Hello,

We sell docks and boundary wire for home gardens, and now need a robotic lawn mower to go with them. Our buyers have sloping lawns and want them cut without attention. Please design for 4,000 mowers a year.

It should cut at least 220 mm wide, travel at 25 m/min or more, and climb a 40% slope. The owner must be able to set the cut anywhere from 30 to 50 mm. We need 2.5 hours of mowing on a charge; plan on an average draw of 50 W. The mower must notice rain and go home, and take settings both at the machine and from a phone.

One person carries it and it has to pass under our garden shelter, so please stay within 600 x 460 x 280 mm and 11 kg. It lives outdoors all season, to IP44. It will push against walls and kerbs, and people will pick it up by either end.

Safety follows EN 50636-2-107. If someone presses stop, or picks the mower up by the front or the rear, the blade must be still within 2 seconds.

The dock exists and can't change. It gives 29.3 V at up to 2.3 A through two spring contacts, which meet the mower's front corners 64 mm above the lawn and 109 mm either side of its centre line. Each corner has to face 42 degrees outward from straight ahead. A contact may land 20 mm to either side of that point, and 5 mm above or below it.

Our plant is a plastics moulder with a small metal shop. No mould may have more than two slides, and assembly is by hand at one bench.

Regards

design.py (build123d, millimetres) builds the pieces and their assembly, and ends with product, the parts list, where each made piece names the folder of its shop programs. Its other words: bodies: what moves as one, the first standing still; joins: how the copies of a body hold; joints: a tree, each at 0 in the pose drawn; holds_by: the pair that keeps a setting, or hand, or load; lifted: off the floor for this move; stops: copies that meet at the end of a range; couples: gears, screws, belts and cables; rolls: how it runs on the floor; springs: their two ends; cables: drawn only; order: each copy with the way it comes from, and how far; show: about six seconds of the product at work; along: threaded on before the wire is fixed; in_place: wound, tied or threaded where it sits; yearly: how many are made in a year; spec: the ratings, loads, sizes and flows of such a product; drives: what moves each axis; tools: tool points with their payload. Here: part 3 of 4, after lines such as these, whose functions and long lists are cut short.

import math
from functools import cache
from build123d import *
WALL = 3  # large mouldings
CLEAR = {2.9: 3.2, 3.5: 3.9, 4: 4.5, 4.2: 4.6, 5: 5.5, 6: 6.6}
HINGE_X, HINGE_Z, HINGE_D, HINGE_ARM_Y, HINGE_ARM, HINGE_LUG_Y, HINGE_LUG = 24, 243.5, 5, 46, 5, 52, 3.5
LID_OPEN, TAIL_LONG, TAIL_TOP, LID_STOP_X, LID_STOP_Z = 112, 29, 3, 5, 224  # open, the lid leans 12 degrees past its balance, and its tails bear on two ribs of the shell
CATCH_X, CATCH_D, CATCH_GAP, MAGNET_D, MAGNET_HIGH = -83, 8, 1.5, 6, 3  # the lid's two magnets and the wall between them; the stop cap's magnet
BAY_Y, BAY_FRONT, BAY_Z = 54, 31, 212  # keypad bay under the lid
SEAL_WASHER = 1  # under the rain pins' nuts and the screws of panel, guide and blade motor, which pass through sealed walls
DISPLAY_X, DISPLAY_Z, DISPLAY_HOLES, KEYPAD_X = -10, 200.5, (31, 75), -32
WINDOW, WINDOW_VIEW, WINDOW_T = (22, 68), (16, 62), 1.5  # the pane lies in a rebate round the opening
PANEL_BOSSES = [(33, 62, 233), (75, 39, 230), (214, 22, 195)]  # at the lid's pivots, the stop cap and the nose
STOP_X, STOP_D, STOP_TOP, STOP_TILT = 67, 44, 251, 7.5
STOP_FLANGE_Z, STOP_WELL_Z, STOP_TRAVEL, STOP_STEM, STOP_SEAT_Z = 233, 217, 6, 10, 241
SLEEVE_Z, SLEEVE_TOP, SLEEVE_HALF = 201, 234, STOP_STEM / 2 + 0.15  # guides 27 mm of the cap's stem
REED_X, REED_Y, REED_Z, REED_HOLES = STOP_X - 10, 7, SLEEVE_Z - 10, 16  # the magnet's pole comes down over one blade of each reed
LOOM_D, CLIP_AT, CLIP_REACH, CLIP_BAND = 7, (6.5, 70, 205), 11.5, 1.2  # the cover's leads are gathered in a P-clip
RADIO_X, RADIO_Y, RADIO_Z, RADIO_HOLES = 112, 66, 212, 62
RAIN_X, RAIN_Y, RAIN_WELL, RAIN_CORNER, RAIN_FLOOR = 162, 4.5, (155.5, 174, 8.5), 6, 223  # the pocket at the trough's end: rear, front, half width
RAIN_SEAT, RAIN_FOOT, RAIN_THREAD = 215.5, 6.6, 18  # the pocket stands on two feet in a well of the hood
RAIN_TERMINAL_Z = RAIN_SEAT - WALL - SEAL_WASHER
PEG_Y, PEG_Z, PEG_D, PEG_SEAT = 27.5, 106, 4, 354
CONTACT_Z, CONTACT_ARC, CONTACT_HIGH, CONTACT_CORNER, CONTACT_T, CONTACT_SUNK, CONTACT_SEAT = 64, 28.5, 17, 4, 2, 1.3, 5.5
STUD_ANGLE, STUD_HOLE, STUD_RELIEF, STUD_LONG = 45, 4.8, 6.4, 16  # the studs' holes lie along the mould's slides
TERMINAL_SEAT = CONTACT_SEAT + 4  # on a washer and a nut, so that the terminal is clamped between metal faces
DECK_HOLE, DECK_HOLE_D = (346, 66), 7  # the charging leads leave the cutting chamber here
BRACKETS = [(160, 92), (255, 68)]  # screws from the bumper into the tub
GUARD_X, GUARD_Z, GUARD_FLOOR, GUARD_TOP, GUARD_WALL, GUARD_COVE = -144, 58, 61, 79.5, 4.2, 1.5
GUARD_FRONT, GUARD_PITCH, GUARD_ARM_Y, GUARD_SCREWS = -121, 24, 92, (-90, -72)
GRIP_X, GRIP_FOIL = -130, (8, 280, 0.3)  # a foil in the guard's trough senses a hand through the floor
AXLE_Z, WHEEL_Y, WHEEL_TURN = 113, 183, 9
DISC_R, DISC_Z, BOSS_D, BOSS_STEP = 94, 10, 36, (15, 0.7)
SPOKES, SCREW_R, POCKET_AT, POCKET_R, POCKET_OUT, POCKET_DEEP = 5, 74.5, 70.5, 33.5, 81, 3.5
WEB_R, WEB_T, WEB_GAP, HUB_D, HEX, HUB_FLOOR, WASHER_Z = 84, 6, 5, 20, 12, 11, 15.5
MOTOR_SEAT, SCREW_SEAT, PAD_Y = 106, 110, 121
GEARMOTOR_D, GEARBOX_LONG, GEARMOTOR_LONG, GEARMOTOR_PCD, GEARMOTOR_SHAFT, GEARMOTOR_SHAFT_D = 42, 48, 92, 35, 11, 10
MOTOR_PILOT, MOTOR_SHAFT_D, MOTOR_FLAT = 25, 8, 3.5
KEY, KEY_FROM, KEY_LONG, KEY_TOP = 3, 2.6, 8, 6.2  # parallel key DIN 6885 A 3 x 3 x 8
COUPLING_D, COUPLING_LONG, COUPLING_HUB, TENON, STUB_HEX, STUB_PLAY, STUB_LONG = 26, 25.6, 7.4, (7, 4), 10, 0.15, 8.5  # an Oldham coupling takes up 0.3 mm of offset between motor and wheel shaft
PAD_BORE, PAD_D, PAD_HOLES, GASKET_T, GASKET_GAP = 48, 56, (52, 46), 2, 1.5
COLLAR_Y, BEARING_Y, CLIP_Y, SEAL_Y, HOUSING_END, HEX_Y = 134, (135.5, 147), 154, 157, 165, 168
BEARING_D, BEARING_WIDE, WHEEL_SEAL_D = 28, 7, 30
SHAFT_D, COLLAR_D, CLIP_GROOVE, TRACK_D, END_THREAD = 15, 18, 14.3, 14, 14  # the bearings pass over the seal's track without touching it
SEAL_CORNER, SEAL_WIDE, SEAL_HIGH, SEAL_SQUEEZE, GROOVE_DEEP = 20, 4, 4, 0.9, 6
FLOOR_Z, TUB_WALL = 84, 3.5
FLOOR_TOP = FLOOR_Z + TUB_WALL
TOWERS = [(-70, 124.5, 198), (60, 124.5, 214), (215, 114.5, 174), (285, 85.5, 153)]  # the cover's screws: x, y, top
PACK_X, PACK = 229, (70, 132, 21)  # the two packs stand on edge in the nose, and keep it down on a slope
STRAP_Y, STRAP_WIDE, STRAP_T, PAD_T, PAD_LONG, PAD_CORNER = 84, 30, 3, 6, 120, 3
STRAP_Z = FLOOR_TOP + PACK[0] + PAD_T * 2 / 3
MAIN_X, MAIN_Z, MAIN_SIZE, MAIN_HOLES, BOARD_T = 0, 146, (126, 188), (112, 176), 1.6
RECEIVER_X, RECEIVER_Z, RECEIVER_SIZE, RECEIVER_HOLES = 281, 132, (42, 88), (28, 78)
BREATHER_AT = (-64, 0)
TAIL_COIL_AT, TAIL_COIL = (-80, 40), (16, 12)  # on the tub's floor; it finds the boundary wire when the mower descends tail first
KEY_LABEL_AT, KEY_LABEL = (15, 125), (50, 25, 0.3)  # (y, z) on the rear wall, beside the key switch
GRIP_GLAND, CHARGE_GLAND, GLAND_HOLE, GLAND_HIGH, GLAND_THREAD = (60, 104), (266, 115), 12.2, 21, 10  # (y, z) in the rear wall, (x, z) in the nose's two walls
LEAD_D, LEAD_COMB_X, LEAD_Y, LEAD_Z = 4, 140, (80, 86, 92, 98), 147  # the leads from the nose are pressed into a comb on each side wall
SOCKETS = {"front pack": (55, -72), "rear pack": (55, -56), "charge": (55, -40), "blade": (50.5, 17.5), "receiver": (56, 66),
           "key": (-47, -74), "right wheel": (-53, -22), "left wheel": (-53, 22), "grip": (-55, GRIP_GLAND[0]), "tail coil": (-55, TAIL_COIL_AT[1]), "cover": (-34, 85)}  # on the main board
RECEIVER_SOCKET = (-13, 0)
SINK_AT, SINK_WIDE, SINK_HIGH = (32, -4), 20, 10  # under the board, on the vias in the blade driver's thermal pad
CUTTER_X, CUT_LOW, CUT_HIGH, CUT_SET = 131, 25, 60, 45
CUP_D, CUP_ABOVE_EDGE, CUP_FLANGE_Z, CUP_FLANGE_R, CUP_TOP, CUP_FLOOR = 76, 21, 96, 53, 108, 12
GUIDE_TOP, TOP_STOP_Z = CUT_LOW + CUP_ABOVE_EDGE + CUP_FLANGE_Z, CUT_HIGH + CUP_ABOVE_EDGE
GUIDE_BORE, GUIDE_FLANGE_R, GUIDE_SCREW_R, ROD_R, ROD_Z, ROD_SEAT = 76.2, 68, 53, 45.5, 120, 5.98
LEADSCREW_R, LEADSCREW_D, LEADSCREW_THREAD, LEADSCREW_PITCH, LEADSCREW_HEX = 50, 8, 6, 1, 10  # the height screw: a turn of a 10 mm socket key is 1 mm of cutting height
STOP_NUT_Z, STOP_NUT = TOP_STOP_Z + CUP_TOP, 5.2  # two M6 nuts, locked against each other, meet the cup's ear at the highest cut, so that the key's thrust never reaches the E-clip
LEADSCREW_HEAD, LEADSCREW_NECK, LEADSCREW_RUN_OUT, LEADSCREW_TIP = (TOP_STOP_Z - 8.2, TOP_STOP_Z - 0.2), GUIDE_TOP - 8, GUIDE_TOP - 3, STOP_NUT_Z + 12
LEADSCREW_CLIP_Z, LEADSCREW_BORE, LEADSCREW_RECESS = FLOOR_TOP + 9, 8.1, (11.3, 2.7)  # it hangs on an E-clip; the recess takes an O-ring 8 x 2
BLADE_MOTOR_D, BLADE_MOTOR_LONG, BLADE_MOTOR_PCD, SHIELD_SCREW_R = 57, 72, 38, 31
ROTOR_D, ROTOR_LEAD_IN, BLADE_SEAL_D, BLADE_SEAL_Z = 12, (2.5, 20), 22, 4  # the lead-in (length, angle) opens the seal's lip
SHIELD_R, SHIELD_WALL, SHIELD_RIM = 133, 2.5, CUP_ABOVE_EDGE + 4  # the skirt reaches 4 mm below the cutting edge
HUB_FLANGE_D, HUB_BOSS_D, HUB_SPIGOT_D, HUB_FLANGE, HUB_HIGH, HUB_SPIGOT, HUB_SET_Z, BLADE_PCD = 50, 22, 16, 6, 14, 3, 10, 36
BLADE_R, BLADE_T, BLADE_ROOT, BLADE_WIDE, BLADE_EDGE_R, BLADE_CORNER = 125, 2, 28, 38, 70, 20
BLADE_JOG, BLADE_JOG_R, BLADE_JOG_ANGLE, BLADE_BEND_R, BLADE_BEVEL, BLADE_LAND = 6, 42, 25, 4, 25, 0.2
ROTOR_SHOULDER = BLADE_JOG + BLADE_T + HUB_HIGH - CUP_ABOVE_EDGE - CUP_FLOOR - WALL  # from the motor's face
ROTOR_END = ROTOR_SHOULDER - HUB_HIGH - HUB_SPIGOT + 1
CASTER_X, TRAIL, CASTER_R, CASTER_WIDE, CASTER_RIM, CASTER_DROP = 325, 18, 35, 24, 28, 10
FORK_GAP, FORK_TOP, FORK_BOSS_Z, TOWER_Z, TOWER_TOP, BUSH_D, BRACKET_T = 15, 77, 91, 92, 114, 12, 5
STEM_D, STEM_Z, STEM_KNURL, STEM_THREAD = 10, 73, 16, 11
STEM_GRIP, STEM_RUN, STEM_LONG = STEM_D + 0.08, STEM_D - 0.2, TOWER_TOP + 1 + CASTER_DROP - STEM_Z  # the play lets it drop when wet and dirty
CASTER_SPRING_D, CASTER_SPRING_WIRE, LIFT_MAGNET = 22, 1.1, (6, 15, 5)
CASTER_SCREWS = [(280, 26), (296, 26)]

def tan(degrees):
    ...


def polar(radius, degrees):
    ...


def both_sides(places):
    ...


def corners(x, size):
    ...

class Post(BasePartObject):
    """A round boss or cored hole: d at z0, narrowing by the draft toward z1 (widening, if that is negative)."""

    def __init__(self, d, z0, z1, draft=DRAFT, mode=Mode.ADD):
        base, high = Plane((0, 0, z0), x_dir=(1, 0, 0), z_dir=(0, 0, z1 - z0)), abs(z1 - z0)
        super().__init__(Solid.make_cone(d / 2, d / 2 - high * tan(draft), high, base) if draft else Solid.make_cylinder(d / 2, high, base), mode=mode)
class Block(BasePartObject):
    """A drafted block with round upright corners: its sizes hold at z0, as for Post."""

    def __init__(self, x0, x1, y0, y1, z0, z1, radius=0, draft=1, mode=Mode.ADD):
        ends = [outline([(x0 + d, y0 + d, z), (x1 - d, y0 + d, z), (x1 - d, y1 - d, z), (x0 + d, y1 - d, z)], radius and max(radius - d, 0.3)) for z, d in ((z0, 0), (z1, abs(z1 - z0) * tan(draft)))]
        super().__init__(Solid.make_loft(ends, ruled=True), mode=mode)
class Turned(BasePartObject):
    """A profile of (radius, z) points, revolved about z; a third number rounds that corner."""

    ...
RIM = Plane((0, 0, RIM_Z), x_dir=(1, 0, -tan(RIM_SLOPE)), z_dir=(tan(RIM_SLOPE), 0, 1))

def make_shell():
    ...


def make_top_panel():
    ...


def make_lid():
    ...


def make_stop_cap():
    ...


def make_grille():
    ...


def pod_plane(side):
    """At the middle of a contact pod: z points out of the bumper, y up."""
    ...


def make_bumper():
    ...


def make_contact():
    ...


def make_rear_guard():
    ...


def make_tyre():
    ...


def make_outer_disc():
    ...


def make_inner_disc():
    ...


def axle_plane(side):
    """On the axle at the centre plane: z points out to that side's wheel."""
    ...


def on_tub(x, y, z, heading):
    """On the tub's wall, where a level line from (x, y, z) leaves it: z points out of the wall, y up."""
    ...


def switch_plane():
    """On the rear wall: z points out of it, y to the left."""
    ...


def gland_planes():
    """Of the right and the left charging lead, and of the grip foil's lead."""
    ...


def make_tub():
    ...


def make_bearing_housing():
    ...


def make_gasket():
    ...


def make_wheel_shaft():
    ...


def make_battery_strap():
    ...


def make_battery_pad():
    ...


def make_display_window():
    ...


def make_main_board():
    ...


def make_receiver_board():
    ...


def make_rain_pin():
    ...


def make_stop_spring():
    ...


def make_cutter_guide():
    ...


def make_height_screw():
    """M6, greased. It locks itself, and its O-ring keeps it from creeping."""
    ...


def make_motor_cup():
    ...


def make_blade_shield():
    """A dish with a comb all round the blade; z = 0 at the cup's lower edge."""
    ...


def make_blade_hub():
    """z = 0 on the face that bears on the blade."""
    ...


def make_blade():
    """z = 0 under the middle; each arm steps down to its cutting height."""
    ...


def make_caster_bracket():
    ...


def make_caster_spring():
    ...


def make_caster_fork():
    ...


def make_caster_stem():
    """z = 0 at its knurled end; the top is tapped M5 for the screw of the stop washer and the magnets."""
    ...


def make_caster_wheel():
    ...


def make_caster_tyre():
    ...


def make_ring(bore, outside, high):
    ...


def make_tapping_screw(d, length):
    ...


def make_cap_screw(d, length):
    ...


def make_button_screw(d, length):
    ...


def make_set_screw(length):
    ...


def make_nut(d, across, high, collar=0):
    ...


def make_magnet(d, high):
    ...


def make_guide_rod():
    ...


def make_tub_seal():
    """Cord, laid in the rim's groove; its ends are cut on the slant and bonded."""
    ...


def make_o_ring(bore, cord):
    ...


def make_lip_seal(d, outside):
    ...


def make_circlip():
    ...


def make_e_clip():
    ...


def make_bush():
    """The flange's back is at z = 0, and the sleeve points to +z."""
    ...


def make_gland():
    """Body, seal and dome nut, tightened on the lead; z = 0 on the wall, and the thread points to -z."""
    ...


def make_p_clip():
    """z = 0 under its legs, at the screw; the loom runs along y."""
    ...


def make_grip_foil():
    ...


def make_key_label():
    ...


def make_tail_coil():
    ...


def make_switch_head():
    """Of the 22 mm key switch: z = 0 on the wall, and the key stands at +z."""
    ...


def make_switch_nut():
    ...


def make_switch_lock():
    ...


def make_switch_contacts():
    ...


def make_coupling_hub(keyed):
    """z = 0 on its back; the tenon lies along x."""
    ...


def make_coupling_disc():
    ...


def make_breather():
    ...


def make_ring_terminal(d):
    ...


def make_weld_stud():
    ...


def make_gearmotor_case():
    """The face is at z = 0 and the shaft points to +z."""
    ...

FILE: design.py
@cache
def make_gearmotor_output():
    r = GEARMOTOR_SHAFT_D / 2 - 0.01
    with BuildPart() as output:
        Turned((0, -20.98), (12, -20.98), (12, -16.02), (r, -16.02), (r, GEARMOTOR_SHAFT - 0.3), (r - 0.3, GEARMOTOR_SHAFT), (0, GEARMOTOR_SHAFT))
        with BuildSketch(Plane.YZ):
            with Locations((0, KEY_FROM + KEY_LONG / 2)):
                SlotOverall(KEY_LONG, KEY - 0.02, rotation=90)
        extrude(amount=KEY_TOP)
    return output.part


@cache
def make_blade_motor_stator():
    """The face is at z = 0 and the shaft points to -z."""
    r, top, bore = BLADE_MOTOR_D / 2, BLADE_MOTOR_LONG, ROTOR_D / 2 + 0.02
    with BuildPart() as stator:
        Turned((bore, -1.5), (MOTOR_PILOT / 2, -1.5), (MOTOR_PILOT / 2, 0), (r, 0), (r, 10), (r - 0.8, 10), (r - 0.8, top - 14), (r, top - 14), (r, top - 2), (r - 2, top), (0, top), (0, top - 6), (bore, top - 6), (bore, top - 18), (14.3, top - 18), (14.3, 14), (bore, 14))
        with PolarLocations(BLADE_MOTOR_PCD / 2, 4, start_angle=45):
            Post(4, 0, 9, 0, mode=Mode.SUBTRACT)
    return stator.part


@cache
def make_blade_motor_rotor():
    shoulder, end, top, r = ROTOR_SHOULDER, ROTOR_END, BLADE_MOTOR_LONG, MOTOR_SHAFT_D / 2 - 0.01
    track, (lead_in, angle) = ROTOR_D / 2, ROTOR_LEAD_IN
    with BuildPart() as rotor:
        Turned((0, end), (r - 0.5, end), (r, end + 0.5), (r, shoulder), (track - lead_in * tan(angle), shoulder), (track, shoulder + lead_in),
               (track, 14.02), (14, 14.02), (14, top - 18.02), (track, top - 18.02), (track, top - 7), (0, top - 7))
        Block(MOTOR_FLAT, 6, -5, 5, end, shoulder - 1, 0, 0, mode=Mode.SUBTRACT)
        Post(4, end, end + 11, 0, mode=Mode.SUBTRACT)
    return rotor.part


@cache
def make_pack():
    with BuildPart() as pack:
        Box(*PACK, align=(Align.CENTER, Align.CENTER, Align.MIN))
        fillet(pack.edges().filter_by(Axis.X), 6)
        Block(8, 18, PACK[1] / 2 - 2, PACK[1] / 2 + 7, 6, 15, 1, 0)  # lead outlet
    return pack.part


@cache
def make_heat_sink():
    with BuildPart() as sink:
        Box(SINK_WIDE, SINK_WIDE, SINK_HIGH, align=(Align.CENTER, Align.CENTER, Align.MIN))
        with GridLocations(3.8, 0, 5, 1):
            Block(-1.4, 1.4, -SINK_WIDE, SINK_WIDE, 2, SINK_HIGH, 0, 0, mode=Mode.SUBTRACT)
    return sink.part


@cache
def make_display():
    """z = 0 on the front of its board."""
    with BuildPart() as display:
        Block(-18, 18, -40, 40, 0, -BOARD_T, 0, 0)
        Block(-12, 12, -35.5, 35.5, 0, 8, 0, 0)
        Block(-10, 9, -10, 32, -BOARD_T, -9, 0, 0)
        with GridLocations(*DISPLAY_HOLES, 2, 2):
            Post(3, 0, -BOARD_T, 0, mode=Mode.SUBTRACT)
    return display.part


@cache
def make_keypad():
    with BuildPart() as keypad:
        Block(-42, 42, -42, 42, 0, 0.8, 4, 0)
        with Locations((-18, 0)), GridLocations(20, 24, 2, 3):
            Post(14, 0.8, 1.4, 45)
        with BuildSketch():
            with Locations((DISPLAY_X - KEYPAD_X, 0)):
                RectangleRounded(*WINDOW_VIEW, 1)
        extrude(amount=1, mode=Mode.SUBTRACT)
    return keypad.part


@cache
def make_radio():
    with BuildPart() as radio:
        Block(-26, 26, -22, 22, 0, -14, 3, 0)
        Block(-RADIO_HOLES / 2 - 5, RADIO_HOLES / 2 + 5, -6, 6, 0, -2.5, 3, 0)
        with GridLocations(RADIO_HOLES, 0, 2, 1):
            Post(CLEAR[2.9], 0, -3, 0, mode=Mode.SUBTRACT)
    return radio.part


@cache
def make_reed_switch():
    with BuildPart() as switch:
        Block(-5, 14, -14, 14, 0, -3.2, 1, 0)
        Block(6, 14, -14, 14, 0, 3.2, 1, 0)
        with GridLocations(0, REED_HOLES, 1, 2):
            Post(CLEAR[2.9], 0, -3.2, 0, mode=Mode.SUBTRACT)
    return switch.part


# ---------------------------------------------------------------- assembly

SIDES = (-1, 1)  # right, left
FLIP, QUARTERS = Rot(180, 0, 0), (45, 135, 225, 315)
CUP_Z, BLADE_Z = CUT_SET + CUP_ABOVE_EDGE, CUT_SET + BLADE_JOG
MOTOR_Z, HUB_Z = CUP_Z + CUP_FLOOR + WALL, BLADE_Z + BLADE_T
STEM_TOP = STEM_Z + STEM_LONG
CASTER_AXLE = Location((CASTER_X - TRAIL, 0, CASTER_R), (90, 0, 0))


def below(x, y, z):
    """The place of a screw that is driven from underneath."""
    return Pos(x, y, z) * FLIP


def axle(side, y, turn=0):
    return axle_plane(side).location * Location((0, 0, y), (0, 0, turn))


def wheel(side, z=0, spoke=None):
    return axle(side, WHEEL_Y + z, WHEEL_TURN) * (Location() if spoke is None else Rot(0, 0, spoke * 360 / SPOKES) * Pos(SCREW_R, 0))


def cutter(z, radius=0, angle=0):
    return Pos(CUTTER_X, 0, z) * Pos(*polar(radius, angle))


def contact(side, deep):
    return pod_plane(side).location * Pos(0, 0, -deep)


if __name__ == "__main__":
    assembly = Compound(children=[
        Location() * make_tub(),  # Tub-1
        Pos(0, 0, -GROOVE_DEEP) * RIM.location * make_tub_seal(),  # Tub seal-1
        *[plane.location * make_gland() for plane in gland_planes()],  # Cable gland
        *[plane.location * below(0, 0, -TUB_WALL) * make_nut(12, 18, 5) for plane in gland_planes()],  # Gland nut
        switch_plane().location * make_switch_head(),  # Main switch-1
        switch_plane().location * make_switch_lock(),  # Main switch key-1
        switch_plane().location * below(0, 0, -TUB_WALL) * make_switch_nut(),  # Main switch nut-1
        switch_plane().location * make_switch_contacts(),  # Main switch contacts-1
        Pos(*BREATHER_AT, FLOOR_Z) * make_breather(),  # Breather-1
        Pos(*TAIL_COIL_AT, FLOOR_TOP) * make_tail_coil(),  # Tail coil-1
        on_tub(0, *KEY_LABEL_AT, 180).location * make_key_label(),  # Key label-1
        Location() * make_shell(),  # Shell-1
        *[below(x, y, z - WALL) * make_tapping_screw(4.2, 16) for x, y, z in both_sides(TOWERS)],  # Cover screw
        Location() * make_top_panel(),  # Top panel-1
        *[below(x, y, z - WALL) * make_ring(3.5, 8, SEAL_WASHER) for x, y, z in both_sides(PANEL_BOSSES)],  # Sealing washer
        *[below(x, y, z - WALL - SEAL_WASHER) * make_tapping_screw(3.5, 13) for x, y, z in both_sides(PANEL_BOSSES)],  # Panel screw
        Location() * make_lid(),  # Lid-1
        *[Pos(CATCH_X, 0, z) * make_magnet(CATCH_D, MAGNET_HIGH) for z in (BAY_Z, BAY_Z - CATCH_GAP - MAGNET_HIGH)],  # Catch magnet
        Pos(STOP_X, 0) * make_stop_cap(),  # Stop cap-1
        Pos(STOP_X, 0, STOP_WELL_Z) * make_stop_spring(),  # Stop spring-1
        Pos(STOP_X, 0, SLEEVE_Z + STOP_TRAVEL) * make_magnet(MAGNET_D, MAGNET_HIGH),  # Stop magnet-1
        Pos(REED_X, REED_Y, REED_Z) * make_reed_switch(),  # Reed switch-1
        *[below(REED_X, REED_Y + s * REED_HOLES / 2, REED_Z - 3.2) * make_tapping_screw(2.9, 9.5) for s in SIDES],  # Module screw
        Pos(RADIO_X, RADIO_Y, RADIO_Z) * make_radio(),  # Radio module-1
        *[below(RADIO_X + s * RADIO_HOLES / 2, RADIO_Y, RADIO_Z - 2.5) * make_tapping_screw(2.9, 9.5) for s in SIDES],  # Module screw
        Pos(DISPLAY_X, 0, DISPLAY_Z) * make_display(),  # Display-1
        *[below(x, y, DISPLAY_Z - BOARD_T) * make_tapping_screw(2.9, 9.5) for x, y in corners(DISPLAY_X, DISPLAY_HOLES)],  # Module screw

        Pos(DISPLAY_X, 0, BAY_Z - WINDOW_T) * make_display_window(),  # Display window-1
        Pos(KEYPAD_X, 0, BAY_Z) * make_keypad(),  # Keypad-1
        below(*CLIP_AT) * make_p_clip(),  # Loom clip-1
        below(*CLIP_AT) * Pos(0, 0, 2 * CLIP_BAND) * make_tapping_screw(4.2, 13),  # Clip screw-1
        *[Pos(RAIN_X, s * RAIN_Y, RAIN_FLOOR) * make_ring(3.2, 6, 0.5) for s in SIDES],  # Rain washer
        *[Pos(RAIN_X, s * RAIN_Y, RAIN_FLOOR + 0.5) * make_rain_pin() for s in SIDES],  # Rain pin
        *[Pos(RAIN_X, s * RAIN_Y, RAIN_TERMINAL_Z) * make_ring(3, 7, SEAL_WASHER) for s in SIDES],  # Rain seal
        *[Location((RAIN_X, s * RAIN_Y, RAIN_TERMINAL_Z), (0, 0, s * 90)) * FLIP * make_ring_terminal(3) for s in SIDES],  # Rain terminal
        *[below(RAIN_X, s * RAIN_Y, RAIN_TERMINAL_Z - 0.8) * make_nut(3, 5.5, 2.4, 1.6) for s in SIDES],  # Rain nut
        Location() * make_grille(),  # Grille-1
        *[Location((PEG_SEAT, s * PEG_Y, PEG_Z), (0, -90, 0)) * make_ring(PEG_D, 9.7, 1) for s in SIDES],  # Push-on clip
        Location() * make_bumper(),  # Bumper-1
        *[below(x, y, FLOOR_Z - WALL) * make_tapping_screw(4.2, 16) for x, y in both_sides(BRACKETS)],  # Bumper screw
        *[contact(s, 0) * make_contact() for s in SIDES],  # Charging contact
        *[contact(s, CONTACT_SUNK) * make_weld_stud() for s in SIDES],  # Contact stud
        *[contact(s, CONTACT_SEAT) * FLIP * make_ring(4.3, 9, 0.8) for s in SIDES],  # Contact washer
        *[contact(s, CONTACT_SEAT + 0.8) * FLIP * make_nut(4, 7, 3.2) for s in SIDES],  # Stud nut
        *[contact(s, TERMINAL_SEAT) * Rot(0, 0, 90 + s * 90) * FLIP * make_ring_terminal(4) for s in SIDES],  # Contact terminal
        *[contact(s, TERMINAL_SEAT + 0.8) * FLIP * make_nut(4, 7, 3.2, 1.8) for s in SIDES],  # Contact nut
        Location() * make_rear_guard(),  # Rear guard-1
        Pos(GRIP_X, 0, GUARD_FLOOR) * make_grip_foil(),  # Grip foil-1
        *[below(x, s * GUARD_ARM_Y, FLOOR_Z - WALL) * make_tapping_screw(4.2, 16) for x in GUARD_SCREWS for s in SIDES],  # Guard screw
        *[axle(s, MOTOR_SEAT) * make_gearmotor_case() for s in SIDES],  # Gearmotor
        *[axle(s, MOTOR_SEAT, WHEEL_TURN) * make_gearmotor_output() for s in SIDES],  # Gearmotor output
        *[axle(s, SCREW_SEAT, a) * Pos(GEARMOTOR_PCD / 2, 0) * make_cap_screw(4, 12) for s in SIDES for a in QUARTERS],  # Gearmotor screw
        *[axle(s, COLLAR_Y - COUPLING_LONG, WHEEL_TURN) * make_coupling_hub(keyed=True) for s in SIDES],  # Coupling motor hub
        *[axle(s, COLLAR_Y - COUPLING_LONG + COUPLING_HUB, WHEEL_TURN) * make_coupling_disc() for s in SIDES],  # Coupling disc
        *[axle(s, COLLAR_Y, WHEEL_TURN + 90) * FLIP * make_coupling_hub(keyed=False) for s in SIDES],  # Coupling wheel hub
        *[axle(s, 0, WHEEL_TURN) * make_wheel_shaft() for s in SIDES],  # Wheel shaft
        *[axle(s, PAD_Y - GASKET_T) * make_gasket() for s in SIDES],  # Gasket
        *[axle(s, 0) * make_bearing_housing() for s in SIDES],  # Bearing housing
        *[axle(s, PAD_Y + 4) * Pos(x, y) * make_tapping_screw(4.2, 13) for s in SIDES for x, y in corners(0, PAD_HOLES)],  # Housing screw
        *[axle(s, y) * make_ring(19.24, BEARING_D, BEARING_WIDE) for s in SIDES for y in BEARING_Y],  # Wheel bearing outer ring
        *[axle(s, y) * make_ring(SHAFT_D, 19.2, BEARING_WIDE) for s in SIDES for y in BEARING_Y],  # Wheel bearing inner ring
        *[axle(s, CLIP_Y) * make_circlip() for s in SIDES],  # Circlip
        *[axle(s, SEAL_Y + 7) * FLIP * make_lip_seal(TRACK_D, WHEEL_SEAL_D) for s in SIDES],  # Wheel seal
        *[wheel(s) * make_outer_disc() for s in SIDES],  # Outer disc
        *[wheel(s) * make_tyre() for s in SIDES],  # Tyre
        *[wheel(s) * make_inner_disc() for s in SIDES],  # Inner disc
        *[wheel(s, DISC_Z - WALL, k) * make_cap_screw(4, 20) for s in SIDES for k in range(SPOKES)],  # Wheel screw
        *[wheel(s, -WEB_GAP / 2 - WALL, k) * FLIP * make_nut(4, 7, 3.2, 1.8) for s in SIDES for k in range(SPOKES)],  # Wheel nut
        *[wheel(s, WASHER_Z) * make_ring(6.4, 18, 1.6) for s in SIDES],  # Hub washer
        *[wheel(s, WASHER_Z + 1.6) * make_cap_screw(6, 16) for s in SIDES],  # Hub screw
        cutter(FLOOR_TOP - 2) * make_o_ring(CUP_D, 3),  # Cup O-ring-1
        cutter(FLOOR_TOP - LEADSCREW_RECESS[1] / 2, LEADSCREW_R) * make_o_ring(LEADSCREW_D, 2),  # Screw O-ring-1
        cutter(0) * make_cutter_guide(),  # Cutter guide-1
        *[cutter(FLOOR_Z, GUIDE_SCREW_R, a) * FLIP * make_ring(4.5, 7, SEAL_WASHER) for a in QUARTERS],  # Bonded seal
        *[cutter(FLOOR_Z - SEAL_WASHER, GUIDE_SCREW_R, a) * FLIP * make_tapping_screw(4.2, 16) for a in QUARTERS],  # Guide screw
        cutter(ROD_Z, -ROD_R) * make_guide_rod(),  # Guide rod-1
        cutter(0, LEADSCREW_R) * make_height_screw(),  # Height screw-1
        cutter(LEADSCREW_CLIP_Z, LEADSCREW_R) * Rot(0, 0, 180) * make_e_clip(),  # E-clip-1
        *[cutter(STOP_NUT_Z + k * STOP_NUT, LEADSCREW_R) * make_nut(LEADSCREW_THREAD, 10, STOP_NUT) for k in (0, 1)],  # Stop nut
        cutter(CUP_Z) * make_motor_cup(),  # Motor cup-1
        cutter(CUP_Z + BLADE_SEAL_Z) * make_lip_seal(ROTOR_D, BLADE_SEAL_D),  # Blade seal-1
        cutter(MOTOR_Z) * make_blade_motor_stator(),  # Blade motor-1
        cutter(MOTOR_Z) * make_blade_motor_rotor(),  # Blade motor rotor-1
        *[cutter(CUP_Z + CUP_FLOOR, BLADE_MOTOR_PCD / 2, a) * FLIP * make_ring(4.5, 7, SEAL_WASHER) for a in QUARTERS],  # Bonded seal
        *[cutter(CUP_Z + CUP_FLOOR - SEAL_WASHER, BLADE_MOTOR_PCD / 2, a) * FLIP * make_cap_screw(4, 10) for a in QUARTERS],  # Blade motor screw
        cutter(CUP_Z) * make_blade_shield(),  # Blade shield-1
        *[cutter(CUP_Z - SHIELD_WALL, SHIELD_SCREW_R, a - 45) * FLIP * make_tapping_screw(3.5, 13) for a in QUARTERS],  # Shield screw
        cutter(HUB_Z) * make_blade_hub(),  # Blade hub-1
        cutter(HUB_Z + HUB_SET_Z, MOTOR_FLAT + 5) * Rot(0, 90, 0) * make_set_screw(5),  # Set screw-1
        cutter(HUB_Z - HUB_SPIGOT - 1.6) * make_ring(4.3, 12, 1.6),  # End washer-1
        cutter(HUB_Z - HUB_SPIGOT - 1.6) * FLIP * make_button_screw(4, 10),  # End screw-1
        cutter(BLADE_Z) * make_blade(),  # Blade-1
        *[cutter(BLADE_Z, BLADE_PCD / 2, a) * FLIP * make_button_screw(5, 8) for a in QUARTERS],  # Blade screw
        Pos(CASTER_X, 0) * make_caster_bracket(),  # Caster bracket-1
        *[below(x, y, FLOOR_Z - BRACKET_T) * make_tapping_screw(4.2, 16) for x, y in both_sides(CASTER_SCREWS)],  # Bracket screw
        *[place * make_bush() for place in (Pos(CASTER_X, 0, TOWER_Z), below(CASTER_X, 0, TOWER_TOP))],  # Caster bush
        Pos(CASTER_X, 0) * make_caster_fork(),  # Caster fork-1
        Pos(CASTER_X, 0, STEM_Z) * make_caster_stem(),  # Caster stem-1
        Pos(CASTER_X, 0, FORK_TOP) * make_caster_spring(),  # Caster spring-1
        *[Pos(CASTER_X, 0, STEM_TOP + z) * make_ring(5.3, 15, 1) for z in (0, 1 + 2 * LIFT_MAGNET[2])],  # Stem washer
        *[Pos(CASTER_X, 0, STEM_TOP + 1 + k * LIFT_MAGNET[2]) * make_ring(*LIFT_MAGNET) for k in (0, 1)],  # Lift magnet
        Pos(CASTER_X, 0, STEM_TOP + 2 + 2 * LIFT_MAGNET[2]) * make_cap_screw(5, 20),  # Stem screw-1
        CASTER_AXLE * Pos(0, 0, FORK_GAP + 4) * make_cap_screw(6, 50),  # Caster axle-1
        CASTER_AXLE * below(0, 0, -FORK_GAP - 4) * make_nut(6, 10, 5.2, 1.8),  # Axle nut-1
        *[CASTER_AXLE * Pos(0, 0, z) * make_ring(6.2, 10, FORK_GAP - CASTER_WIDE / 2) for z in (CASTER_WIDE / 2, -FORK_GAP)],  # Outer spacer
        CASTER_AXLE * Pos(0, 0, 6 - CASTER_WIDE / 2) * make_ring(6.2, 10, CASTER_WIDE - 12),  # Inner spacer-1
        *[CASTER_AXLE * Pos(0, 0, z) * make_ring(6, 10.2, 6) for z in (CASTER_WIDE / 2 - 6, -CASTER_WIDE / 2)],  # Caster bearing inner ring
        *[CASTER_AXLE * Pos(0, 0, z) * make_ring(10.24, 19, 6) for z in (CASTER_WIDE / 2 - 6, -CASTER_WIDE / 2)],  # Caster bearing outer ring
        CASTER_AXLE * make_caster_wheel(),  # Caster wheel-1
        CASTER_AXLE * make_caster_tyre(),  # Caster tyre-1
        *[Location((PACK_X - k * PACK[2], 0, FLOOR_TOP + PACK[0] / 2), (0, 0, 180)) * Rot(0, -90, 0) * make_pack() for k in (0, 1)],  # Battery pack
        Location((PACK_X, 0, STRAP_Z - PAD_T), (0, 0, 90)) * make_battery_pad(),  # Battery pad-1
        Location((PACK_X, 0, STRAP_Z), (0, 0, 90)) * make_battery_strap(),  # Battery strap-1
        *[Pos(PACK_X, s * STRAP_Y, STRAP_Z + STRAP_T) * make_tapping_screw(4.2, 16) for s in SIDES],  # Strap screw
        Pos(MAIN_X, 0, MAIN_Z) * make_main_board(),  # Main board-1
        below(MAIN_X + SINK_AT[0], SINK_AT[1], MAIN_Z) * make_heat_sink(),  # Heat sink-1
        *[Pos(x, y, MAIN_Z + BOARD_T) * make_tapping_screw(2.9, 9.5) for x, y in corners(MAIN_X, MAIN_HOLES)],  # Board screw
        Pos(RECEIVER_X, 0, RECEIVER_Z) * make_receiver_board(),  # Receiver board-1
        *[Pos(x, y, RECEIVER_Z + BOARD_T) * make_tapping_screw(2.9, 9.5) for x, y in corners(RECEIVER_X, RECEIVER_HOLES)],  # Board screw
    ])


# ---------------------------------------------------------------- product

UP, DOWN, AHEAD, BACK, LEFT, RIGHT = [0, 0, 1], [0, 0, -1], [1, 0, 0], [-1, 0, 0], [0, 1, 0], [0, -1, 0]
GLOSS, MATT, BLACK = "#27313d plastic", "#3a3c42 plastic", "#3a3835 plastic"
GEARMOTOR = "brushless planetary gear motor 42 mm, 24 V 25 W, 77:1, 42 rpm, 3 N m, with Hall sensors and keyed shaft"
WHEEL_BEARING, CASTER_BEARING = "ball bearing 6902-2RS, 15 x 28 x 7", "ball bearing 626-2RS, 6 x 19 x 6"
BLADE_MOTOR = "brushless motor 57 mm, 24 V 60 W, 3.2 A, 2800 rpm, 0.2 N m, with Hall sensors"
COUPLING = "Oldham coupling 26 x 25.6, 6 N m rated, 12 N m peak, keyed bore 10 and hexagon bore 10"
KEY_SWITCH, GLAND = "panel key switch 22 mm, 2 positions, maintained, 1 NO, 10 A, IP65", "cable gland M12 x 1.5, long thread, cable 3.5 to 7 mm, nylon, IP68"
DEGREES_A_MM = -360 / LEADSCREW_PITCH  # of the height screw


def copies(name, last, first=1):
    return [f"{name}-{k}" for k in range(first, last + 1)]


def made(name, material, finish, **more):
    return {name: {"folder": name.lower().replace(" ", "_"), "material": material, "finish": finish, **more}}


def bought(what, *names, **more):
    return {name: {"bought": what, **more} for name in names}


def thread(d, start, end, male=False):
    return {"male": male, "d": d, "pitch": {3: 0.5, 4: 0.7, 5: 0.8, 6: 1, 12: 1.5, 22: 1.5}[d], "from": list(start), "to": list(end)}


def face_threads(circle, deep):
    return [thread(4, (*polar(circle / 2, a), 0), (*polar(circle / 2, a), deep)) for a in QUARTERS]


def put(names, way, travel=30):
    return {"put": [names] if isinstance(names, str) else names, "from": list(way), "travel": travel}


def group(name, first, *steps):
    return {"group": name, "steps": [{"put": [first]}, *steps]}


def coupling(n):
    return [f"Coupling {part}-{n}" for part in ("motor hub", "disc", "wheel hub")]


def wheel_body(n):
    one = ("Tyre", "Outer disc", "Inner disc", "Wheel shaft", "Gearmotor output", "Circlip", "Hub washer", "Hub screw")
    return [f"{name}-{n}" for name in one] + coupling(n) + copies("Wheel bearing inner ring", 2 * n, 2 * n - 1) + [c for name in ("Wheel screw", "Wheel nut") for c in copies(name, SPOKES * n, SPOKES * (n - 1) + 1)]


def bearing(where, n):
    return [f"{where} bearing outer ring-{n}", f"{where} bearing inner ring-{n}"]


def drive_steps(n, side):
    out, inward = [0, side, 0], [0, -side, 0]
    return [
        {"put": [f"Gearmotor-{n}", f"Gearmotor output-{n}"], "path": [[0, -side * (GEARMOTOR_SHAFT + 2), 0], [0, 0, 110]]},
        put(copies("Gearmotor screw", 4 * n, 4 * n - 3), out), put(coupling(n), out), put(f"Gasket-{n}", out),
        # The inner bearing is pressed onto the shaft by its inner ring and into the housing by its outer ring; the outer bearing is pressed by both rings at once
        group(f"shaft {n}", f"Wheel shaft-{n}", put(bearing("Wheel", 2 * n - 1), out, 65)),
        group(f"housing {n}", f"Bearing housing-{n}", put(f"@shaft {n}", inward, 85), put(bearing("Wheel", 2 * n), out, 55), put(f"Circlip-{n}", out, 50), put(f"Wheel seal-{n}", out, 50)),
        put(f"@housing {n}", out), put(copies("Housing screw", 4 * n, 4 * n - 3), out, 60)]


def wheel_steps(n, side):
    out, inward, five = [0, side, 0], [0, -side, 0], (SPOKES * n, SPOKES * (n - 1) + 1)
    return [
        group(f"wheel {n}", f"Outer disc-{n}", put(f"Tyre-{n}", inward, 40), put(f"Inner disc-{n}", inward), put(copies("Wheel nut", *five), inward), put(copies("Wheel screw", *five), out)),
        put(f"@wheel {n}", out, 60), put(f"Hub washer-{n}", out), put(f"Hub screw-{n}", out)]


def contact_steps(n, side):
    out = pod_plane(side).z_dir
    return [group(f"contact {n}", f"Charging contact-{n}", put(f"Contact stud-{n}", -out)), put(f"@contact {n}", out),
            *(put(f"{name}-{n}", -out, 15) for name in ("Contact washer", "Stud nut", "Contact terminal", "Contact nut"))]


def gland_steps(n):
    out = gland_planes()[n - 1].z_dir
    return [put(f"Cable gland-{n}", out, 15), put(f"Gland nut-{n}", -out, 10)]


def switch_steps():
    out = switch_plane().z_dir
    return [put(["Main switch-1", "Main switch key-1"], out), put("Main switch nut-1", -out, 20), put("Main switch contacts-1", -out, 10)]


def socket(name, aside=0):
    """Where a lead leaves its plug on the main board."""
    return [MAIN_X + SOCKETS[name][0], SOCKETS[name][1] + aside, MAIN_Z + BOARD_T + 12], DOWN


def cable(d, colour, *way):
    return {"d": d, "finish": f"{colour} rubber", "through": [[spot[2] if len(spot) > 2 else "frame", list(spot[0]), list(spot[1])] for spot in way]}


def through_gland(plane):
    return [(plane.offset(z).origin, -plane.z_dir) for z in (GLAND_HIGH, -GLAND_THREAD)]


def comb_to_board(slot, name, aside=0, side=-1):
    """Through a slot of the lead comb, up past the cutter and down into a socket."""
    (x, y, z), _ = socket(name, aside)
    return [((LEAD_COMB_X, side * LEAD_Y[slot], LEAD_Z), BACK), ((x + 17, y + side * 7, z + 17), (-1, -side * 0.5, 0)), socket(name, aside)]


def charge_lead(side):
    """From a contact's terminal, up through the bumper's deck and over it into the gland."""
    end, (x, y) = contact(side, TERMINAL_SEAT + 2) * Pos(-side * 17, 0), DECK_HOLE
    return [(end.position, pod_plane(side).x_dir * -side), ((x + 24, side * (y + 8), CONTACT_Z - 1), (-0.35, -side, -0.1)), ((x + 10, side * y, CONTACT_Z + 1), (-1, 0, 0.4)), ((x, side * y, 78), UP), ((x, side * y, 86), UP), ((x - 11, side * (y + 10), 102), (-1, side, 0.3)),
            ((294, side * 108, 115), (-1, side * 0.15, 0)), *through_gland(gland_planes()[side > 0]), ((255, side * 62, 128), UP)]


def pack_lead(k, over):
    """From a pack's outlet, back under the strap and out over the charging leads."""
    x, y, z = PACK_X + (0.5 - k) * PACK[2], -PACK[1] / 2 - 4.5, FLOOR_TOP + PACK[0] / 2 + 18
    return [((x, y, z), UP), ((x - 14, y, z + 13 + over), BACK), ((178, -LEAD_Y[3 - k] + 6, z + 13 + over), (-1, -0.4, -0.1))]


def switch_lead(end):
    """The mouth of one of the key switch's two terminals."""
    return switch_plane().from_local_coords((0, end * 20, -37)), (0, end, 0)


def into_loom(aside, up):
    x, y, z = CLIP_AT
    return (x + CLIP_REACH + aside, y - 6, z - CLIP_BAND - LOOM_D / 2 + up), LEFT


product = {
    "name": "Robotic lawn mower",
    "yearly": 4000,
    "pieces": {
        **made("Shell", "ASA", GLOSS), **made("Top panel", "ASA", MATT), **made("Lid", "ASA", MATT), **made("Grille", "ASA", MATT), **made("Stop cap", "ASA", "#d8321e plastic"),
        **made("Bumper", "PP", BLACK), **made("Rear guard", "PA6-GF30", BLACK), **made("Tub", "PA6-GF30", BLACK),
        **made("Stop spring", "stainless steel 304", "stainless steel"), **made("Display window", "acrylic", "clear"),
        **made("Rain pin", "stainless steel 304", "stainless steel", threads=[thread(3, (0, 0, -1), (0, 0, -RAIN_THREAD), True)]),
        **made("Charging contact", "stainless steel 304", "stainless steel"),
        **made("Outer disc", "PA6-GF30", BLACK), **made("Inner disc", "PA6-GF30", BLACK), **made("Tyre", "rubber NR", "black rubber"),
        **made("Wheel shaft", "stainless steel 303", "stainless steel"), **made("Bearing housing", "aluminium A380", "aluminium"), **made("Gasket", "rubber EPDM", "black rubber"),
        **made("Cutter guide", "aluminium A380", "aluminium"), **made("Motor cup", "aluminium A380", "dark grey paint", threads=[thread(LEADSCREW_THREAD, (LEADSCREW_R, 0, CUP_FLANGE_Z), (LEADSCREW_R, 0, CUP_TOP))]),
        **made("Height screw", "stainless steel 304", "stainless steel", threads=[thread(LEADSCREW_THREAD, (0, 0, LEADSCREW_RUN_OUT), (0, 0, LEADSCREW_TIP), True)]),
        **made("Blade shield", "PP-GF30", BLACK), **made("Blade hub", "aluminium 6061-T6", "aluminium"), **made("Blade", "stainless steel 420", "stainless steel"),
        **made("Caster bracket", "aluminium A380", "aluminium"), **made("Caster fork", "PA6-GF30", BLACK), **made("Caster stem", "stainless steel 303", "stainless steel"),
        **made("Caster wheel", "PA6-GF30", BLACK), **made("Caster tyre", "TPE", "black rubber"), **made("Caster spring", "stainless steel 304", "stainless steel"),
        **made("Battery strap", "stainless steel 304", "stainless steel"), **made("Battery pad", "foam", "dark grey foam"),
        **made("Main board", "FR4", "green plastic"), **made("Receiver board", "FR4", "green plastic"),
        **bought(GEARMOTOR, "Gearmotor", material="steel", finish="steel", grams=630, threads=face_threads(GEARMOTOR_PCD, -9)),
        **bought(GEARMOTOR, "Gearmotor output", material="steel", finish="steel", grams=30),
        **bought(BLADE_MOTOR, "Blade motor", material="steel", finish="black paint", grams=740, threads=face_threads(BLADE_MOTOR_PCD, 9)),
        **bought(BLADE_MOTOR, "Blade motor rotor", material="steel", finish="steel", grams=240, threads=[thread(4, (0, 0, ROTOR_END), (0, 0, ROTOR_END + 11))]),
        **bought("lithium-ion battery pack 7S1P 18650, 25.9 V 3.5 Ah, with protection board and thermistor", "Battery pack", material="PVC", finish="blue plastic", grams=405),
        **bought("character display 16 x 2 with I2C, 80 x 36, 3 mm holes, 5 V 0.2 W", "Display", material="FR4", finish="green plastic", grams=36),
        **bought("membrane keypad 84 x 84, six keys, self-adhesive, 3.3 V", "Keypad", material="PET", finish="grey plastic", grams=10),
        **bought("Bluetooth, GSM and GPS radio module 5 V 2 W, with aerials", "Radio module", material="ABS", finish="black plastic", grams=45),
        **bought("two-channel reed switch, both normally closed, 20-25 AT, flange mount, 100 V 0.25 A", "Reed switch", material="PA6-GF30", finish="black plastic", grams=4),
        **bought("heat sink 20 x 20 x 10, aluminium, with insulating thermal adhesive pad", "Heat sink", material="aluminium 6063-T6", finish="black anodised aluminium", grams=5),
        **bought("snap-in membrane vent plug for an 8 mm hole, IP67", "Breather", material="PA6", finish="black plastic", grams=1),
        **bought("boundary wire pick-up coil on a ferrite drum 16 x 12, upright axis, potted, self-adhesive", "Tail coil", material="ferrite and copper", finish="black plastic", grams=10),
        **bought("printed polyester label 50 x 25, self-adhesive, for outdoors: take the key out before tipping the mower", "Key label", material="PET", finish="#f2c21a plastic", grams=0.5),
        **bought(KEY_SWITCH, "Main switch", material="PA6", finish="black plastic", grams=12, threads=[thread(22, (0, 0, -2), (0, 0, -16), True)]),
        **bought(KEY_SWITCH, "Main switch nut", material="PA6", finish="grey plastic", grams=2.5, threads=[thread(22, (0, 0, 0), (0, 0, 5))]),
        **bought(KEY_SWITCH, "Main switch key", material="zinc alloy", finish="chrome", grams=24), **bought(KEY_SWITCH, "Main switch contacts", material="PA6", finish="grey plastic", grams=20),
        **bought(GLAND, "Cable gland", material="PA6", finish="black plastic", grams=4, threads=[thread(12, (0, 0, 0), (0, 0, -GLAND_THREAD), True)]),
        **bought(GLAND, "Gland nut", material="PA6", finish="black plastic", grams=1, threads=[thread(12, (0, 0, 0), (0, 0, 5))]),
        **bought("nylon P-clip 7 mm, 10 wide, M4, black", "Loom clip", material="PA6", finish="black plastic", grams=0.7, flexible=True),
        **bought("self-adhesive copper foil tape 8 x 280, covered with PET", "Grip foil", material="PET and copper", finish="copper", grams=1.7),
        **bought(COUPLING, "Coupling motor hub", "Coupling wheel hub", material="aluminium", finish="aluminium", grams=10), **bought(COUPLING, "Coupling disc", material="acetal (POM)", finish="black plastic", grams=5),
        **bought("sealing washer 3.5 x 8 x 1, stainless with bonded EPDM", "Sealing washer", material="stainless steel 304", finish="stainless steel", grams=0.2),
        **bought("sealing washer 3 x 7 x 1, stainless with bonded EPDM", "Rain seal", material="stainless steel 304", finish="stainless steel", grams=0.15),
        **bought("bonded seal M4, 4.5 x 7 x 1, steel ring with NBR lip", "Bonded seal", material="steel", finish="zinc steel", grams=0.15),
        **bought(WHEEL_BEARING, "Wheel bearing outer ring", material="bearing steel 100Cr6", finish="steel", grams=11),
        **bought(WHEEL_BEARING, "Wheel bearing inner ring", material="bearing steel 100Cr6", finish="steel", grams=5),
        **bought(CASTER_BEARING, "Caster bearing outer ring", material="bearing steel 100Cr6", finish="steel", grams=6),
        **bought(CASTER_BEARING, "Caster bearing inner ring", material="bearing steel 100Cr6", finish="steel", grams=2),
        **bought("dry-running plastic bush with flange, 10 x 12 x 10", "Caster bush", material="filled pa6 with solid lubricant", finish="dark grey plastic", grams=0.71),
        **bought("rotary shaft seal 14 x 30 x 7, type AS, nbr", "Wheel seal", material="rubber", finish="black rubber", grams=8.4),
        **bought("rotary shaft seal 12 x 22 x 7, type AS, nbr", "Blade seal", material="rubber", finish="black rubber", grams=4.2),
        **bought("square silicone cord 4 x 4, 40 Shore A, sold by the metre, 1.2 m", "Tub seal", material="silicone", finish="grey rubber", grams=22, flexible=True),
        **bought("ORING 76x3", "Cup O-ring"), **bought("ORING 8x2", "Screw O-ring"), **bought("ISO2338 6x70", "Guide rod"), **bought("DIN6799 6", "E-clip", flexible=True),
        **bought("shaft circlip DIN 471 15 x 1, groove 14.3 x 1.1", "Circlip", material="spring steel", finish="blackened spring steel", grams=0.7, flexible=True),
        **bought("push-on retaining clip for a 4 mm shaft", "Push-on clip", material="stainless spring steel 301", finish="stainless steel", grams=0.2, flexible=True),
        **bought("MAGNET 8x3", "Catch magnet"), **bought("MAGNET 6x3", "Stop magnet"),
        **bought("ring magnet 15 x 6 x 5, magnetised along, neodymium", "Lift magnet", material="neodymium", finish="nickel", grams=5.6),
        **bought("TAPPING 4.2x16", "Cover screw", "Bumper screw", "Guard screw", "Guide screw", "Bracket screw", "Strap screw"), **bought("TAPPING 4.2x13", "Housing screw", "Clip screw"),
        **bought("TAPPING 3.5x13", "Panel screw", "Shield screw"), **bought("TAPPING 2.9x9.5", "Module screw", "Board screw"),
        **bought("ISO4762 M4x10", "Blade motor screw"), **bought("ISO4762 M4x12", "Gearmotor screw"), **bought("ISO4762 M4x20", "Wheel screw", finish="stainless steel"), **bought("ISO4762 M5x20", "Stem screw", finish="stainless steel"),
        **bought("ISO4762 M6x16", "Hub screw", finish="stainless steel"), **bought("ISO4762 M6x50", "Caster axle", finish="stainless steel"), **bought("ISO4026 M4x5", "Set screw"),
        **bought("ISO7380 M4x10", "End screw"), **bought("ISO7380 M5x8", "Blade screw"),
        **bought("ISO10511 M3", "Rain nut"), **bought("ISO10511 M4", "Wheel nut", "Contact nut"), **bought("ISO7040 M6", "Axle nut"), **bought("ISO4032 M6", "Stop nut"),
        **bought("small washer ISO7092 M3, 6 x 0.5, stainless", "Rain washer", material="stainless steel 304", finish="stainless steel", grams=0.08),
        **bought("ISO4032 M4", "Stud nut", finish="stainless steel"), **bought("ISO7089 M4", "Contact washer", finish="stainless steel"),
        **bought("large washer ISO7093 M5, 15 x 1, stainless", "Stem washer", material="stainless steel 304", finish="stainless steel", grams=1.2),
        **bought("heavy washer DIN 7349 M4, 12 x 1.6, steel 200 HV", "End washer", material="steel C45", finish="zinc steel", grams=1.2),
        **bought("large washer ISO7093 M6, 18 x 1.6, stainless", "Hub washer", material="stainless steel 304", finish="stainless steel", grams=2.8),
        **bought("aluminium round spacer M6 x 3, plain, outside 10", "Outer spacer", material="aluminium", finish="aluminium", grams=0.4),
        **bought("aluminium round spacer M6 x 12, plain, outside 10", "Inner spacer", material="aluminium", finish="aluminium", grams=1.6),
        **bought("weld stud M4 x 16, ISO 13918 PT, stainless A2", "Contact stud", material="stainless steel 304", finish="stainless steel", grams=1.5, threads=[thread(4, (0, 0, -2), (0, 0, -STUD_LONG), True)]),
        **bought("crimp ring terminal M3, 0.5-1.5 mm2", "Rain terminal", material="copper, tinned", finish="tin", grams=0.5),
        **bought("crimp ring terminal M4, 0.5-1.5 mm2", "Contact terminal", material="copper, tinned", finish="tin", grams=0.6),
    },
    "bodies": {
        "frame": ["Tub-1"],
        "right wheel": wheel_body(1),
        "left wheel": wheel_body(2),
        "cutter": ["Motor cup-1", "Blade seal-1", "Blade motor-1", "Blade shield-1", *copies("Bonded seal", 8, 5), *copies("Blade motor screw", 4), *copies("Shield screw", 4)],
        "height screw": ["Height screw-1", "E-clip-1", *copies("Stop nut", 2)],
        "blade": ["Blade motor rotor-1", "Blade hub-1", "Set screw-1", "End washer-1", "End screw-1", "Blade-1", *copies("Blade screw", 4)],
        "caster": ["Caster fork-1", "Caster stem-1", *copies("Stem washer", 2), *copies("Lift magnet", 2), "Stem screw-1", "Caster axle-1", "Axle nut-1", "Inner spacer-1", *copies("Outer spacer", 2), *copies("Caster bearing inner ring", 2)],
        "caster wheel": ["Caster wheel-1", "Caster tyre-1", *copies("Caster bearing outer ring", 2)],
        "lid": ["Lid-1", "Catch magnet-1"],
        "stop cap": ["Stop cap-1", "Stop magnet-1"],
        "key": ["Main switch key-1"],
    },
    "joins": [
        *[[f"Wheel bearing {ring} ring-{k}", f"{seat}-{(k + 1) // 2}", "press"] for k in range(1, 5) for ring, seat in (("outer", "Bearing housing"), ("inner", "Wheel shaft"))],
        *[[f"{a}-{n}", b if b[-1] == "1" else f"{b}-{n}", how] for n in (1, 2) for a, b, how in (
            ("Wheel seal", "Bearing housing", "press"), ("Caster bearing outer ring", "Caster wheel-1", "press"), ("Caster bush", "Caster bracket-1", "press"),
            ("Contact stud", "Charging contact", "weld"), ("Push-on clip", "Grille-1", "clamp"))],
        ["Cup O-ring-1", "Tub-1", "press"],
        ["Screw O-ring-1", "Tub-1", "press"],
        ["Blade seal-1", "Motor cup-1", "press"], ["Guide rod-1", "Cutter guide-1", "press"], ["Caster stem-1", "Caster fork-1", "press"], ["Caster tyre-1", "Caster wheel-1", "overmould"],
        ["Catch magnet-1", "Lid-1", "glue"], ["Catch magnet-2", "Shell-1", "glue"], ["Stop magnet-1", "Stop cap-1", "glue"], ["Grip foil-1", "Rear guard-1", "glue"],
        ["Keypad-1", "Shell-1", "glue"], ["Display window-1", "Shell-1", "glue"], ["Battery pad-1", "Battery strap-1", "glue"], ["Heat sink-1", "Main board-1", "glue"], ["Breather-1", "Tub-1", "snap"],
        ["Tail coil-1", "Tub-1", "glue"], ["Key label-1", "Tub-1", "glue"],
    ],
    "joints": [
        {"name": "right wheel", "type": "hinge", "on": "frame", "moves": "right wheel", "at": [0, -WHEEL_Y, AXLE_Z], "axis": LEFT},
        {"name": "left wheel", "type": "hinge", "on": "frame", "moves": "left wheel", "at": [0, WHEEL_Y, AXLE_Z], "axis": LEFT},
        {"name": "height screw", "type": "hinge", "on": "frame", "moves": "height screw", "at": [CUTTER_X + LEADSCREW_R, 0, LEADSCREW_CLIP_Z], "axis": UP,
         "range": [(cut - CUT_SET) * DEGREES_A_MM for cut in (CUT_HIGH, CUT_LOW)], "holds_by": ["Screw O-ring-1", "Height screw-1"]},
        {"name": "cutting height", "type": "slide", "on": "frame", "moves": "cutter", "at": [CUTTER_X, 0, (FLOOR_TOP + GUIDE_TOP) / 2], "axis": UP, "range": [CUT_LOW - CUT_SET, CUT_HIGH - CUT_SET]},
        {"name": "blade", "type": "hinge", "on": "cutter", "moves": "blade", "at": [CUTTER_X, 0, MOTOR_Z], "axis": UP},
        {"name": "caster", "type": "turn-slide", "on": "frame", "moves": "caster", "at": [CASTER_X, 0, TOWER_Z], "axis": UP, "range": {"slide": [-CASTER_DROP, 0]}, "holds_by": "load", "lifted": True},
        {"name": "caster wheel", "type": "hinge", "on": "caster", "moves": "caster wheel", "at": [CASTER_X - TRAIL, 0, CASTER_R], "axis": LEFT},
        {"name": "lid", "type": "hinge", "on": "frame", "moves": "lid", "at": [HINGE_X, 0, HINGE_Z], "axis": LEFT, "range": [0, LID_OPEN], "holds_by": "hand"},  # its weight keeps it open, the magnets keep it shut
        {"name": "stop", "type": "slide", "on": "frame", "moves": "stop cap", "at": [STOP_X, 0, STOP_FLANGE_Z], "axis": UP, "range": [-STOP_TRAVEL, 0]},
        {"name": "key", "type": "hinge", "on": "frame", "moves": "key", "at": list(switch_plane().origin), "axis": list(switch_plane().z_dir), "range": [0, 90], "holds_by": ["Main switch key-1", "Main switch-1"]},  # it comes out at 90, off
    ],
    "couples": [{"follows": "cutting height", "drive": "height screw", "ratio": 1 / DEGREES_A_MM, "between": ["Motor cup-1", "Height screw-1"]}],
    "stops": [  # the two ends of the cutting height, the caster's drop, the lid and the stop cap
        {"joint": "cutting height", "at": CUT_LOW - CUT_SET, "between": ["Motor cup-1", "Cutter guide-1"]},
        {"joint": "cutting height", "at": CUT_HIGH - CUT_SET, "between": ["Motor cup-1", "Stop nut-1"]},
        {"joint": "caster.slide", "at": -CASTER_DROP, "between": ["Stem washer-1", "Caster bush-2"]},
        {"joint": "caster.slide", "at": 0, "between": ["Caster fork-1", "Caster bush-1"]},
        {"joint": "lid", "at": 0, "between": ["Lid-1", "Shell-1"]},
        {"joint": "lid", "at": LID_OPEN, "between": ["Lid-1", "Shell-1"]},
        {"joint": "stop", "at": -STOP_TRAVEL, "between": ["Stop cap-1", "Shell-1"]},
        {"joint": "stop", "at": 0, "between": ["Stop cap-1", "Top panel-1"]},
    ],
    "springs": [{"copy": "Stop spring-1", "from": ["frame", [STOP_X, 0, STOP_WELL_Z]], "to": ["stop cap", [STOP_X, 0, STOP_SEAT_Z]]},
                {"copy": "Caster spring-1", "from": ["caster", [CASTER_X, 0, FORK_TOP]], "to": ["frame", [CASTER_X, 0, TOWER_Z]]}],
    "drives": [
        {"joint": "right wheel", "by": ["Gearmotor-1", "Gearmotor output-1"], "rated": 3, "peak": 6, "speed": 252},
        {"joint": "left wheel", "by": ["Gearmotor-2", "Gearmotor output-2"], "rated": 3, "peak": 6, "speed": 252},
        {"joint": "blade", "by": ["Blade motor-1", "Blade motor rotor-1"], "rated": 0.2, "peak": 0.4, "speed": 16800},
    ],
    "tools": [{"on": "Blade-1", "at": [CUTTER_X, 0, CUT_SET], "payload_kg": 0}],
    "rolls": {"along": AHEAD, "wheels": [["right wheel", "Tyre-1"], ["left wheel", "Tyre-2"], ["caster wheel", "Caster tyre-1"]]},

    # Rails: 25.9 V from the two packs (J1, J2) through their 10 A fuses F1 and F2 and the key switch (J11), 2 A in use and 10 A at most. With the key out, no motor or relay has a supply.
    #   The motors' rail lies behind the relay K1. 5 V, 1 A from the step-down converter U2, which the packs or the dock feed, so that the dock wakes a mower with flat packs; 3.3 V, 0.1 A from U3.
    #   29.3 V, 2.3 A from the dock through the two contacts, J7, the fuse F3 and the charge switch Q1.
    # Wheel motors: 1 A rated, 2 A peak, drivers U5 and U6; an eight-core lead each (three phases, three Hall signals, 5 V, ground) to J3 and J4. They have no holding brake: at rest the relays K4 and K5 part them from their drivers and short them.
    # Blade motor: 3.2 A rated, 6.4 A peak, driver U7 (8 A); an eight-core lead with a slack loop to J5. At rest the relays K2 and K3 part it from the driver and short it, which stops the blade in 1.5 s.
    # Stop button: one reed clears the latch U8, which only the keypad's START sets again; the other breaks the relays' coil current. Either, or a broken lead, drops K1 to K5.
    # Lift: the Hall sensor on the receiver board (five cores to J6, with the boundary coils) and the comparator U10 for the nose; the guard's foil (J9) and the touch sensor U11 for the tail.
    #   Either drops K2 and K3 through the gate U9, without the processor U1. Tilt and knocks: the accelerometer U4, whose interrupt clears U8 past 35 degrees of tilt.
    # Boundary, tail first: the coil in the tail (J12) and its amplifier U12.
    # Display, keypad, radio module, rain pins and reed switch share one loom and one twenty-way plug, J8.
    "cables": [  # each lead ends in the keyed plug of its socket; those through glands are screwed into their plugs afterwards; the plugs are not drawn
        cable(LEAD_D, "red", *pack_lead(0, 5), *comb_to_board(3, "front pack")), cable(LEAD_D, "red", *pack_lead(1, 0), *comb_to_board(2, "rear pack")),
        cable(LEAD_D, "black", *charge_lead(-1), ((242, -74, 143.5), (-1, -0.3, 0.1)), ((205, -77, 142), (-1, -0.1, 0)), *comb_to_board(1, "charge", -2.5)),
        cable(LEAD_D, "red", *charge_lead(1), ((255, 46, 144), RIGHT), ((255, -58, 149), RIGHT), ((238, -76, 148.5), BACK), ((205, -76, 147), BACK), *comb_to_board(0, "charge", 2.5)),
        cable(LEAD_D, "grey", ((RECEIVER_X + RECEIVER_SOCKET[0], RECEIVER_SOCKET[1], RECEIVER_Z + BOARD_T + 7), UP), ((264, 16, 155), LEFT), ((258, 58, 153), (-0.2, 1, 0)), ((238, 75, 151), BACK), *comb_to_board(0, "receiver", side=1)),
        *[cable(4.5, "black", ((-14.8, s * 20, AXLE_Z + 14.8), (-1, 0, 0.3)), ((-62, s * 12, 137), (-1, 0, 0.2)), ((-83, s * 14, 160), UP), ((-68, s * 19, 175), AHEAD), socket(name)) for s, name in zip(SIDES, ("right wheel", "left wheel"))],
        cable(5, "black", ((CUTTER_X, 15, MOTOR_Z + BLADE_MOTOR_LONG), UP, "cutter"), ((CUTTER_X, 15, CUP_Z + CUP_TOP - 4), UP, "cutter"), ((CUTTER_X - 16, 21, CUP_Z + CUP_TOP + 13), (-1, 0.4, 0), "cutter"), ((70, 27, 181), (-1, -0.3, -0.1)), socket("blade")),
        cable(3, "red", switch_lead(-1), ((-73, -79, 140), UP), ((-60, -78, 172), AHEAD), socket("key", -2.75)),
        cable(3, "red", switch_lead(1), ((-52, -14, 126), AHEAD), ((-41, -25, 128), RIGHT), ((-36, -87, 138), RIGHT), ((-36, -101, 154), UP), ((-41, -85, 173), (-0.4, 1, 0)), socket("key", 2.75)),
        cable(LEAD_D, "grey", ((GRIP_X, GRIP_GLAND[0], GUARD_FLOOR + GRIP_FOIL[2]), UP), ((GRIP_X - 5, GRIP_GLAND[0], 90), UP), *through_gland(gland_planes()[2]), ((-78, GRIP_GLAND[0], 118), UP), ((-79, GRIP_GLAND[0], 160), UP),
              ((-67, GRIP_GLAND[0], 172), AHEAD), socket("grip")),
        cable(3, "grey", ((*TAIL_COIL_AT, FLOOR_TOP + TAIL_COIL[1]), UP), ((*TAIL_COIL_AT, 160), UP), ((-67, TAIL_COIL_AT[1], 172), AHEAD), socket("tail coil")),
        # The loom's slack lies in a loop over the main board, and lets the cover lie beside the tub while it is plugged in
        cable(LOOM_D, "black", into_loom(0, 0), (Vector(into_loom(0, 0)[0]) + (0, 11), LEFT), ((-4, 98, 197), BACK), ((-58, 96, 192), (-1, -0.2, 0)), ((-82, 64, 189), RIGHT), ((-82, -20, 188), RIGHT), ((-59, -44, 187), AHEAD),
              ((-36, -20, 187), LEFT), ((-35, 60, 184), LEFT), socket("cover")),
        cable(3, "grey", ((DISPLAY_X, 32, DISPLAY_Z - 6), LEFT), ((4, 48, 195), (1, 0.5, 0.1)), into_loom(-1.5, -1.5)),
        cable(0.5, "grey", ((KEYPAD_X - 18, 0, BAY_Z), DOWN), ((KEYPAD_X - 18, 0, BAY_Z - 5), DOWN), ((-46, 36, 202), (0.4, 1, 0)), ((0, 52, 201.5), AHEAD), into_loom(-2, 1.5)),
        cable(3, "grey", ((RADIO_X - 26, RADIO_Y - 12, RADIO_Z - 8), BACK), ((32, 52, 199), BACK), into_loom(1.7, -1.2)),
        cable(2.5, "white", ((REED_X + 10, REED_Y + 14, REED_Z), LEFT), ((50, 37, 196), (-1, 0.4, 0.3)), ((24, 46, 201), (-1, 0.8, 0.1)), into_loom(-0.3, 1.2)),
        cable(1.5, "blue", ((RAIN_X, RAIN_Y + 17, RAIN_TERMINAL_Z - 2), LEFT), ((145, 39, 209), BACK), ((80, 41, 208), BACK), ((36, 52, 203), (-1, 0.2, 0)), into_loom(2.4, 1.2)),
        cable(1.5, "blue", ((RAIN_X, -RAIN_Y - 17, RAIN_TERMINAL_Z - 2), RIGHT), ((150, -30, 208), (-1, 0.4, 0)), ((146, 22, 209), (-0.2, 1, 0)), ((130, 37, 210), BACK), ((80, 39, 208), BACK), ((34, 50, 204.5), (-1, 0.2, 0)), into_loom(1.3, 2.5)),
    ],
    "order": [
        {"put": ["Tub-1"]}, put("Breather-1", DOWN), *gland_steps(1), *gland_steps(2), *gland_steps(3), *switch_steps(), put("Key label-1", BACK), put("Tail coil-1", UP, 100),
        *drive_steps(1, -1), *drive_steps(2, 1),
        put(["Cup O-ring-1", "Screw O-ring-1"], UP, 130), group("guide", "Cutter guide-1", put("Guide rod-1", UP)), put("@guide", UP, 130),
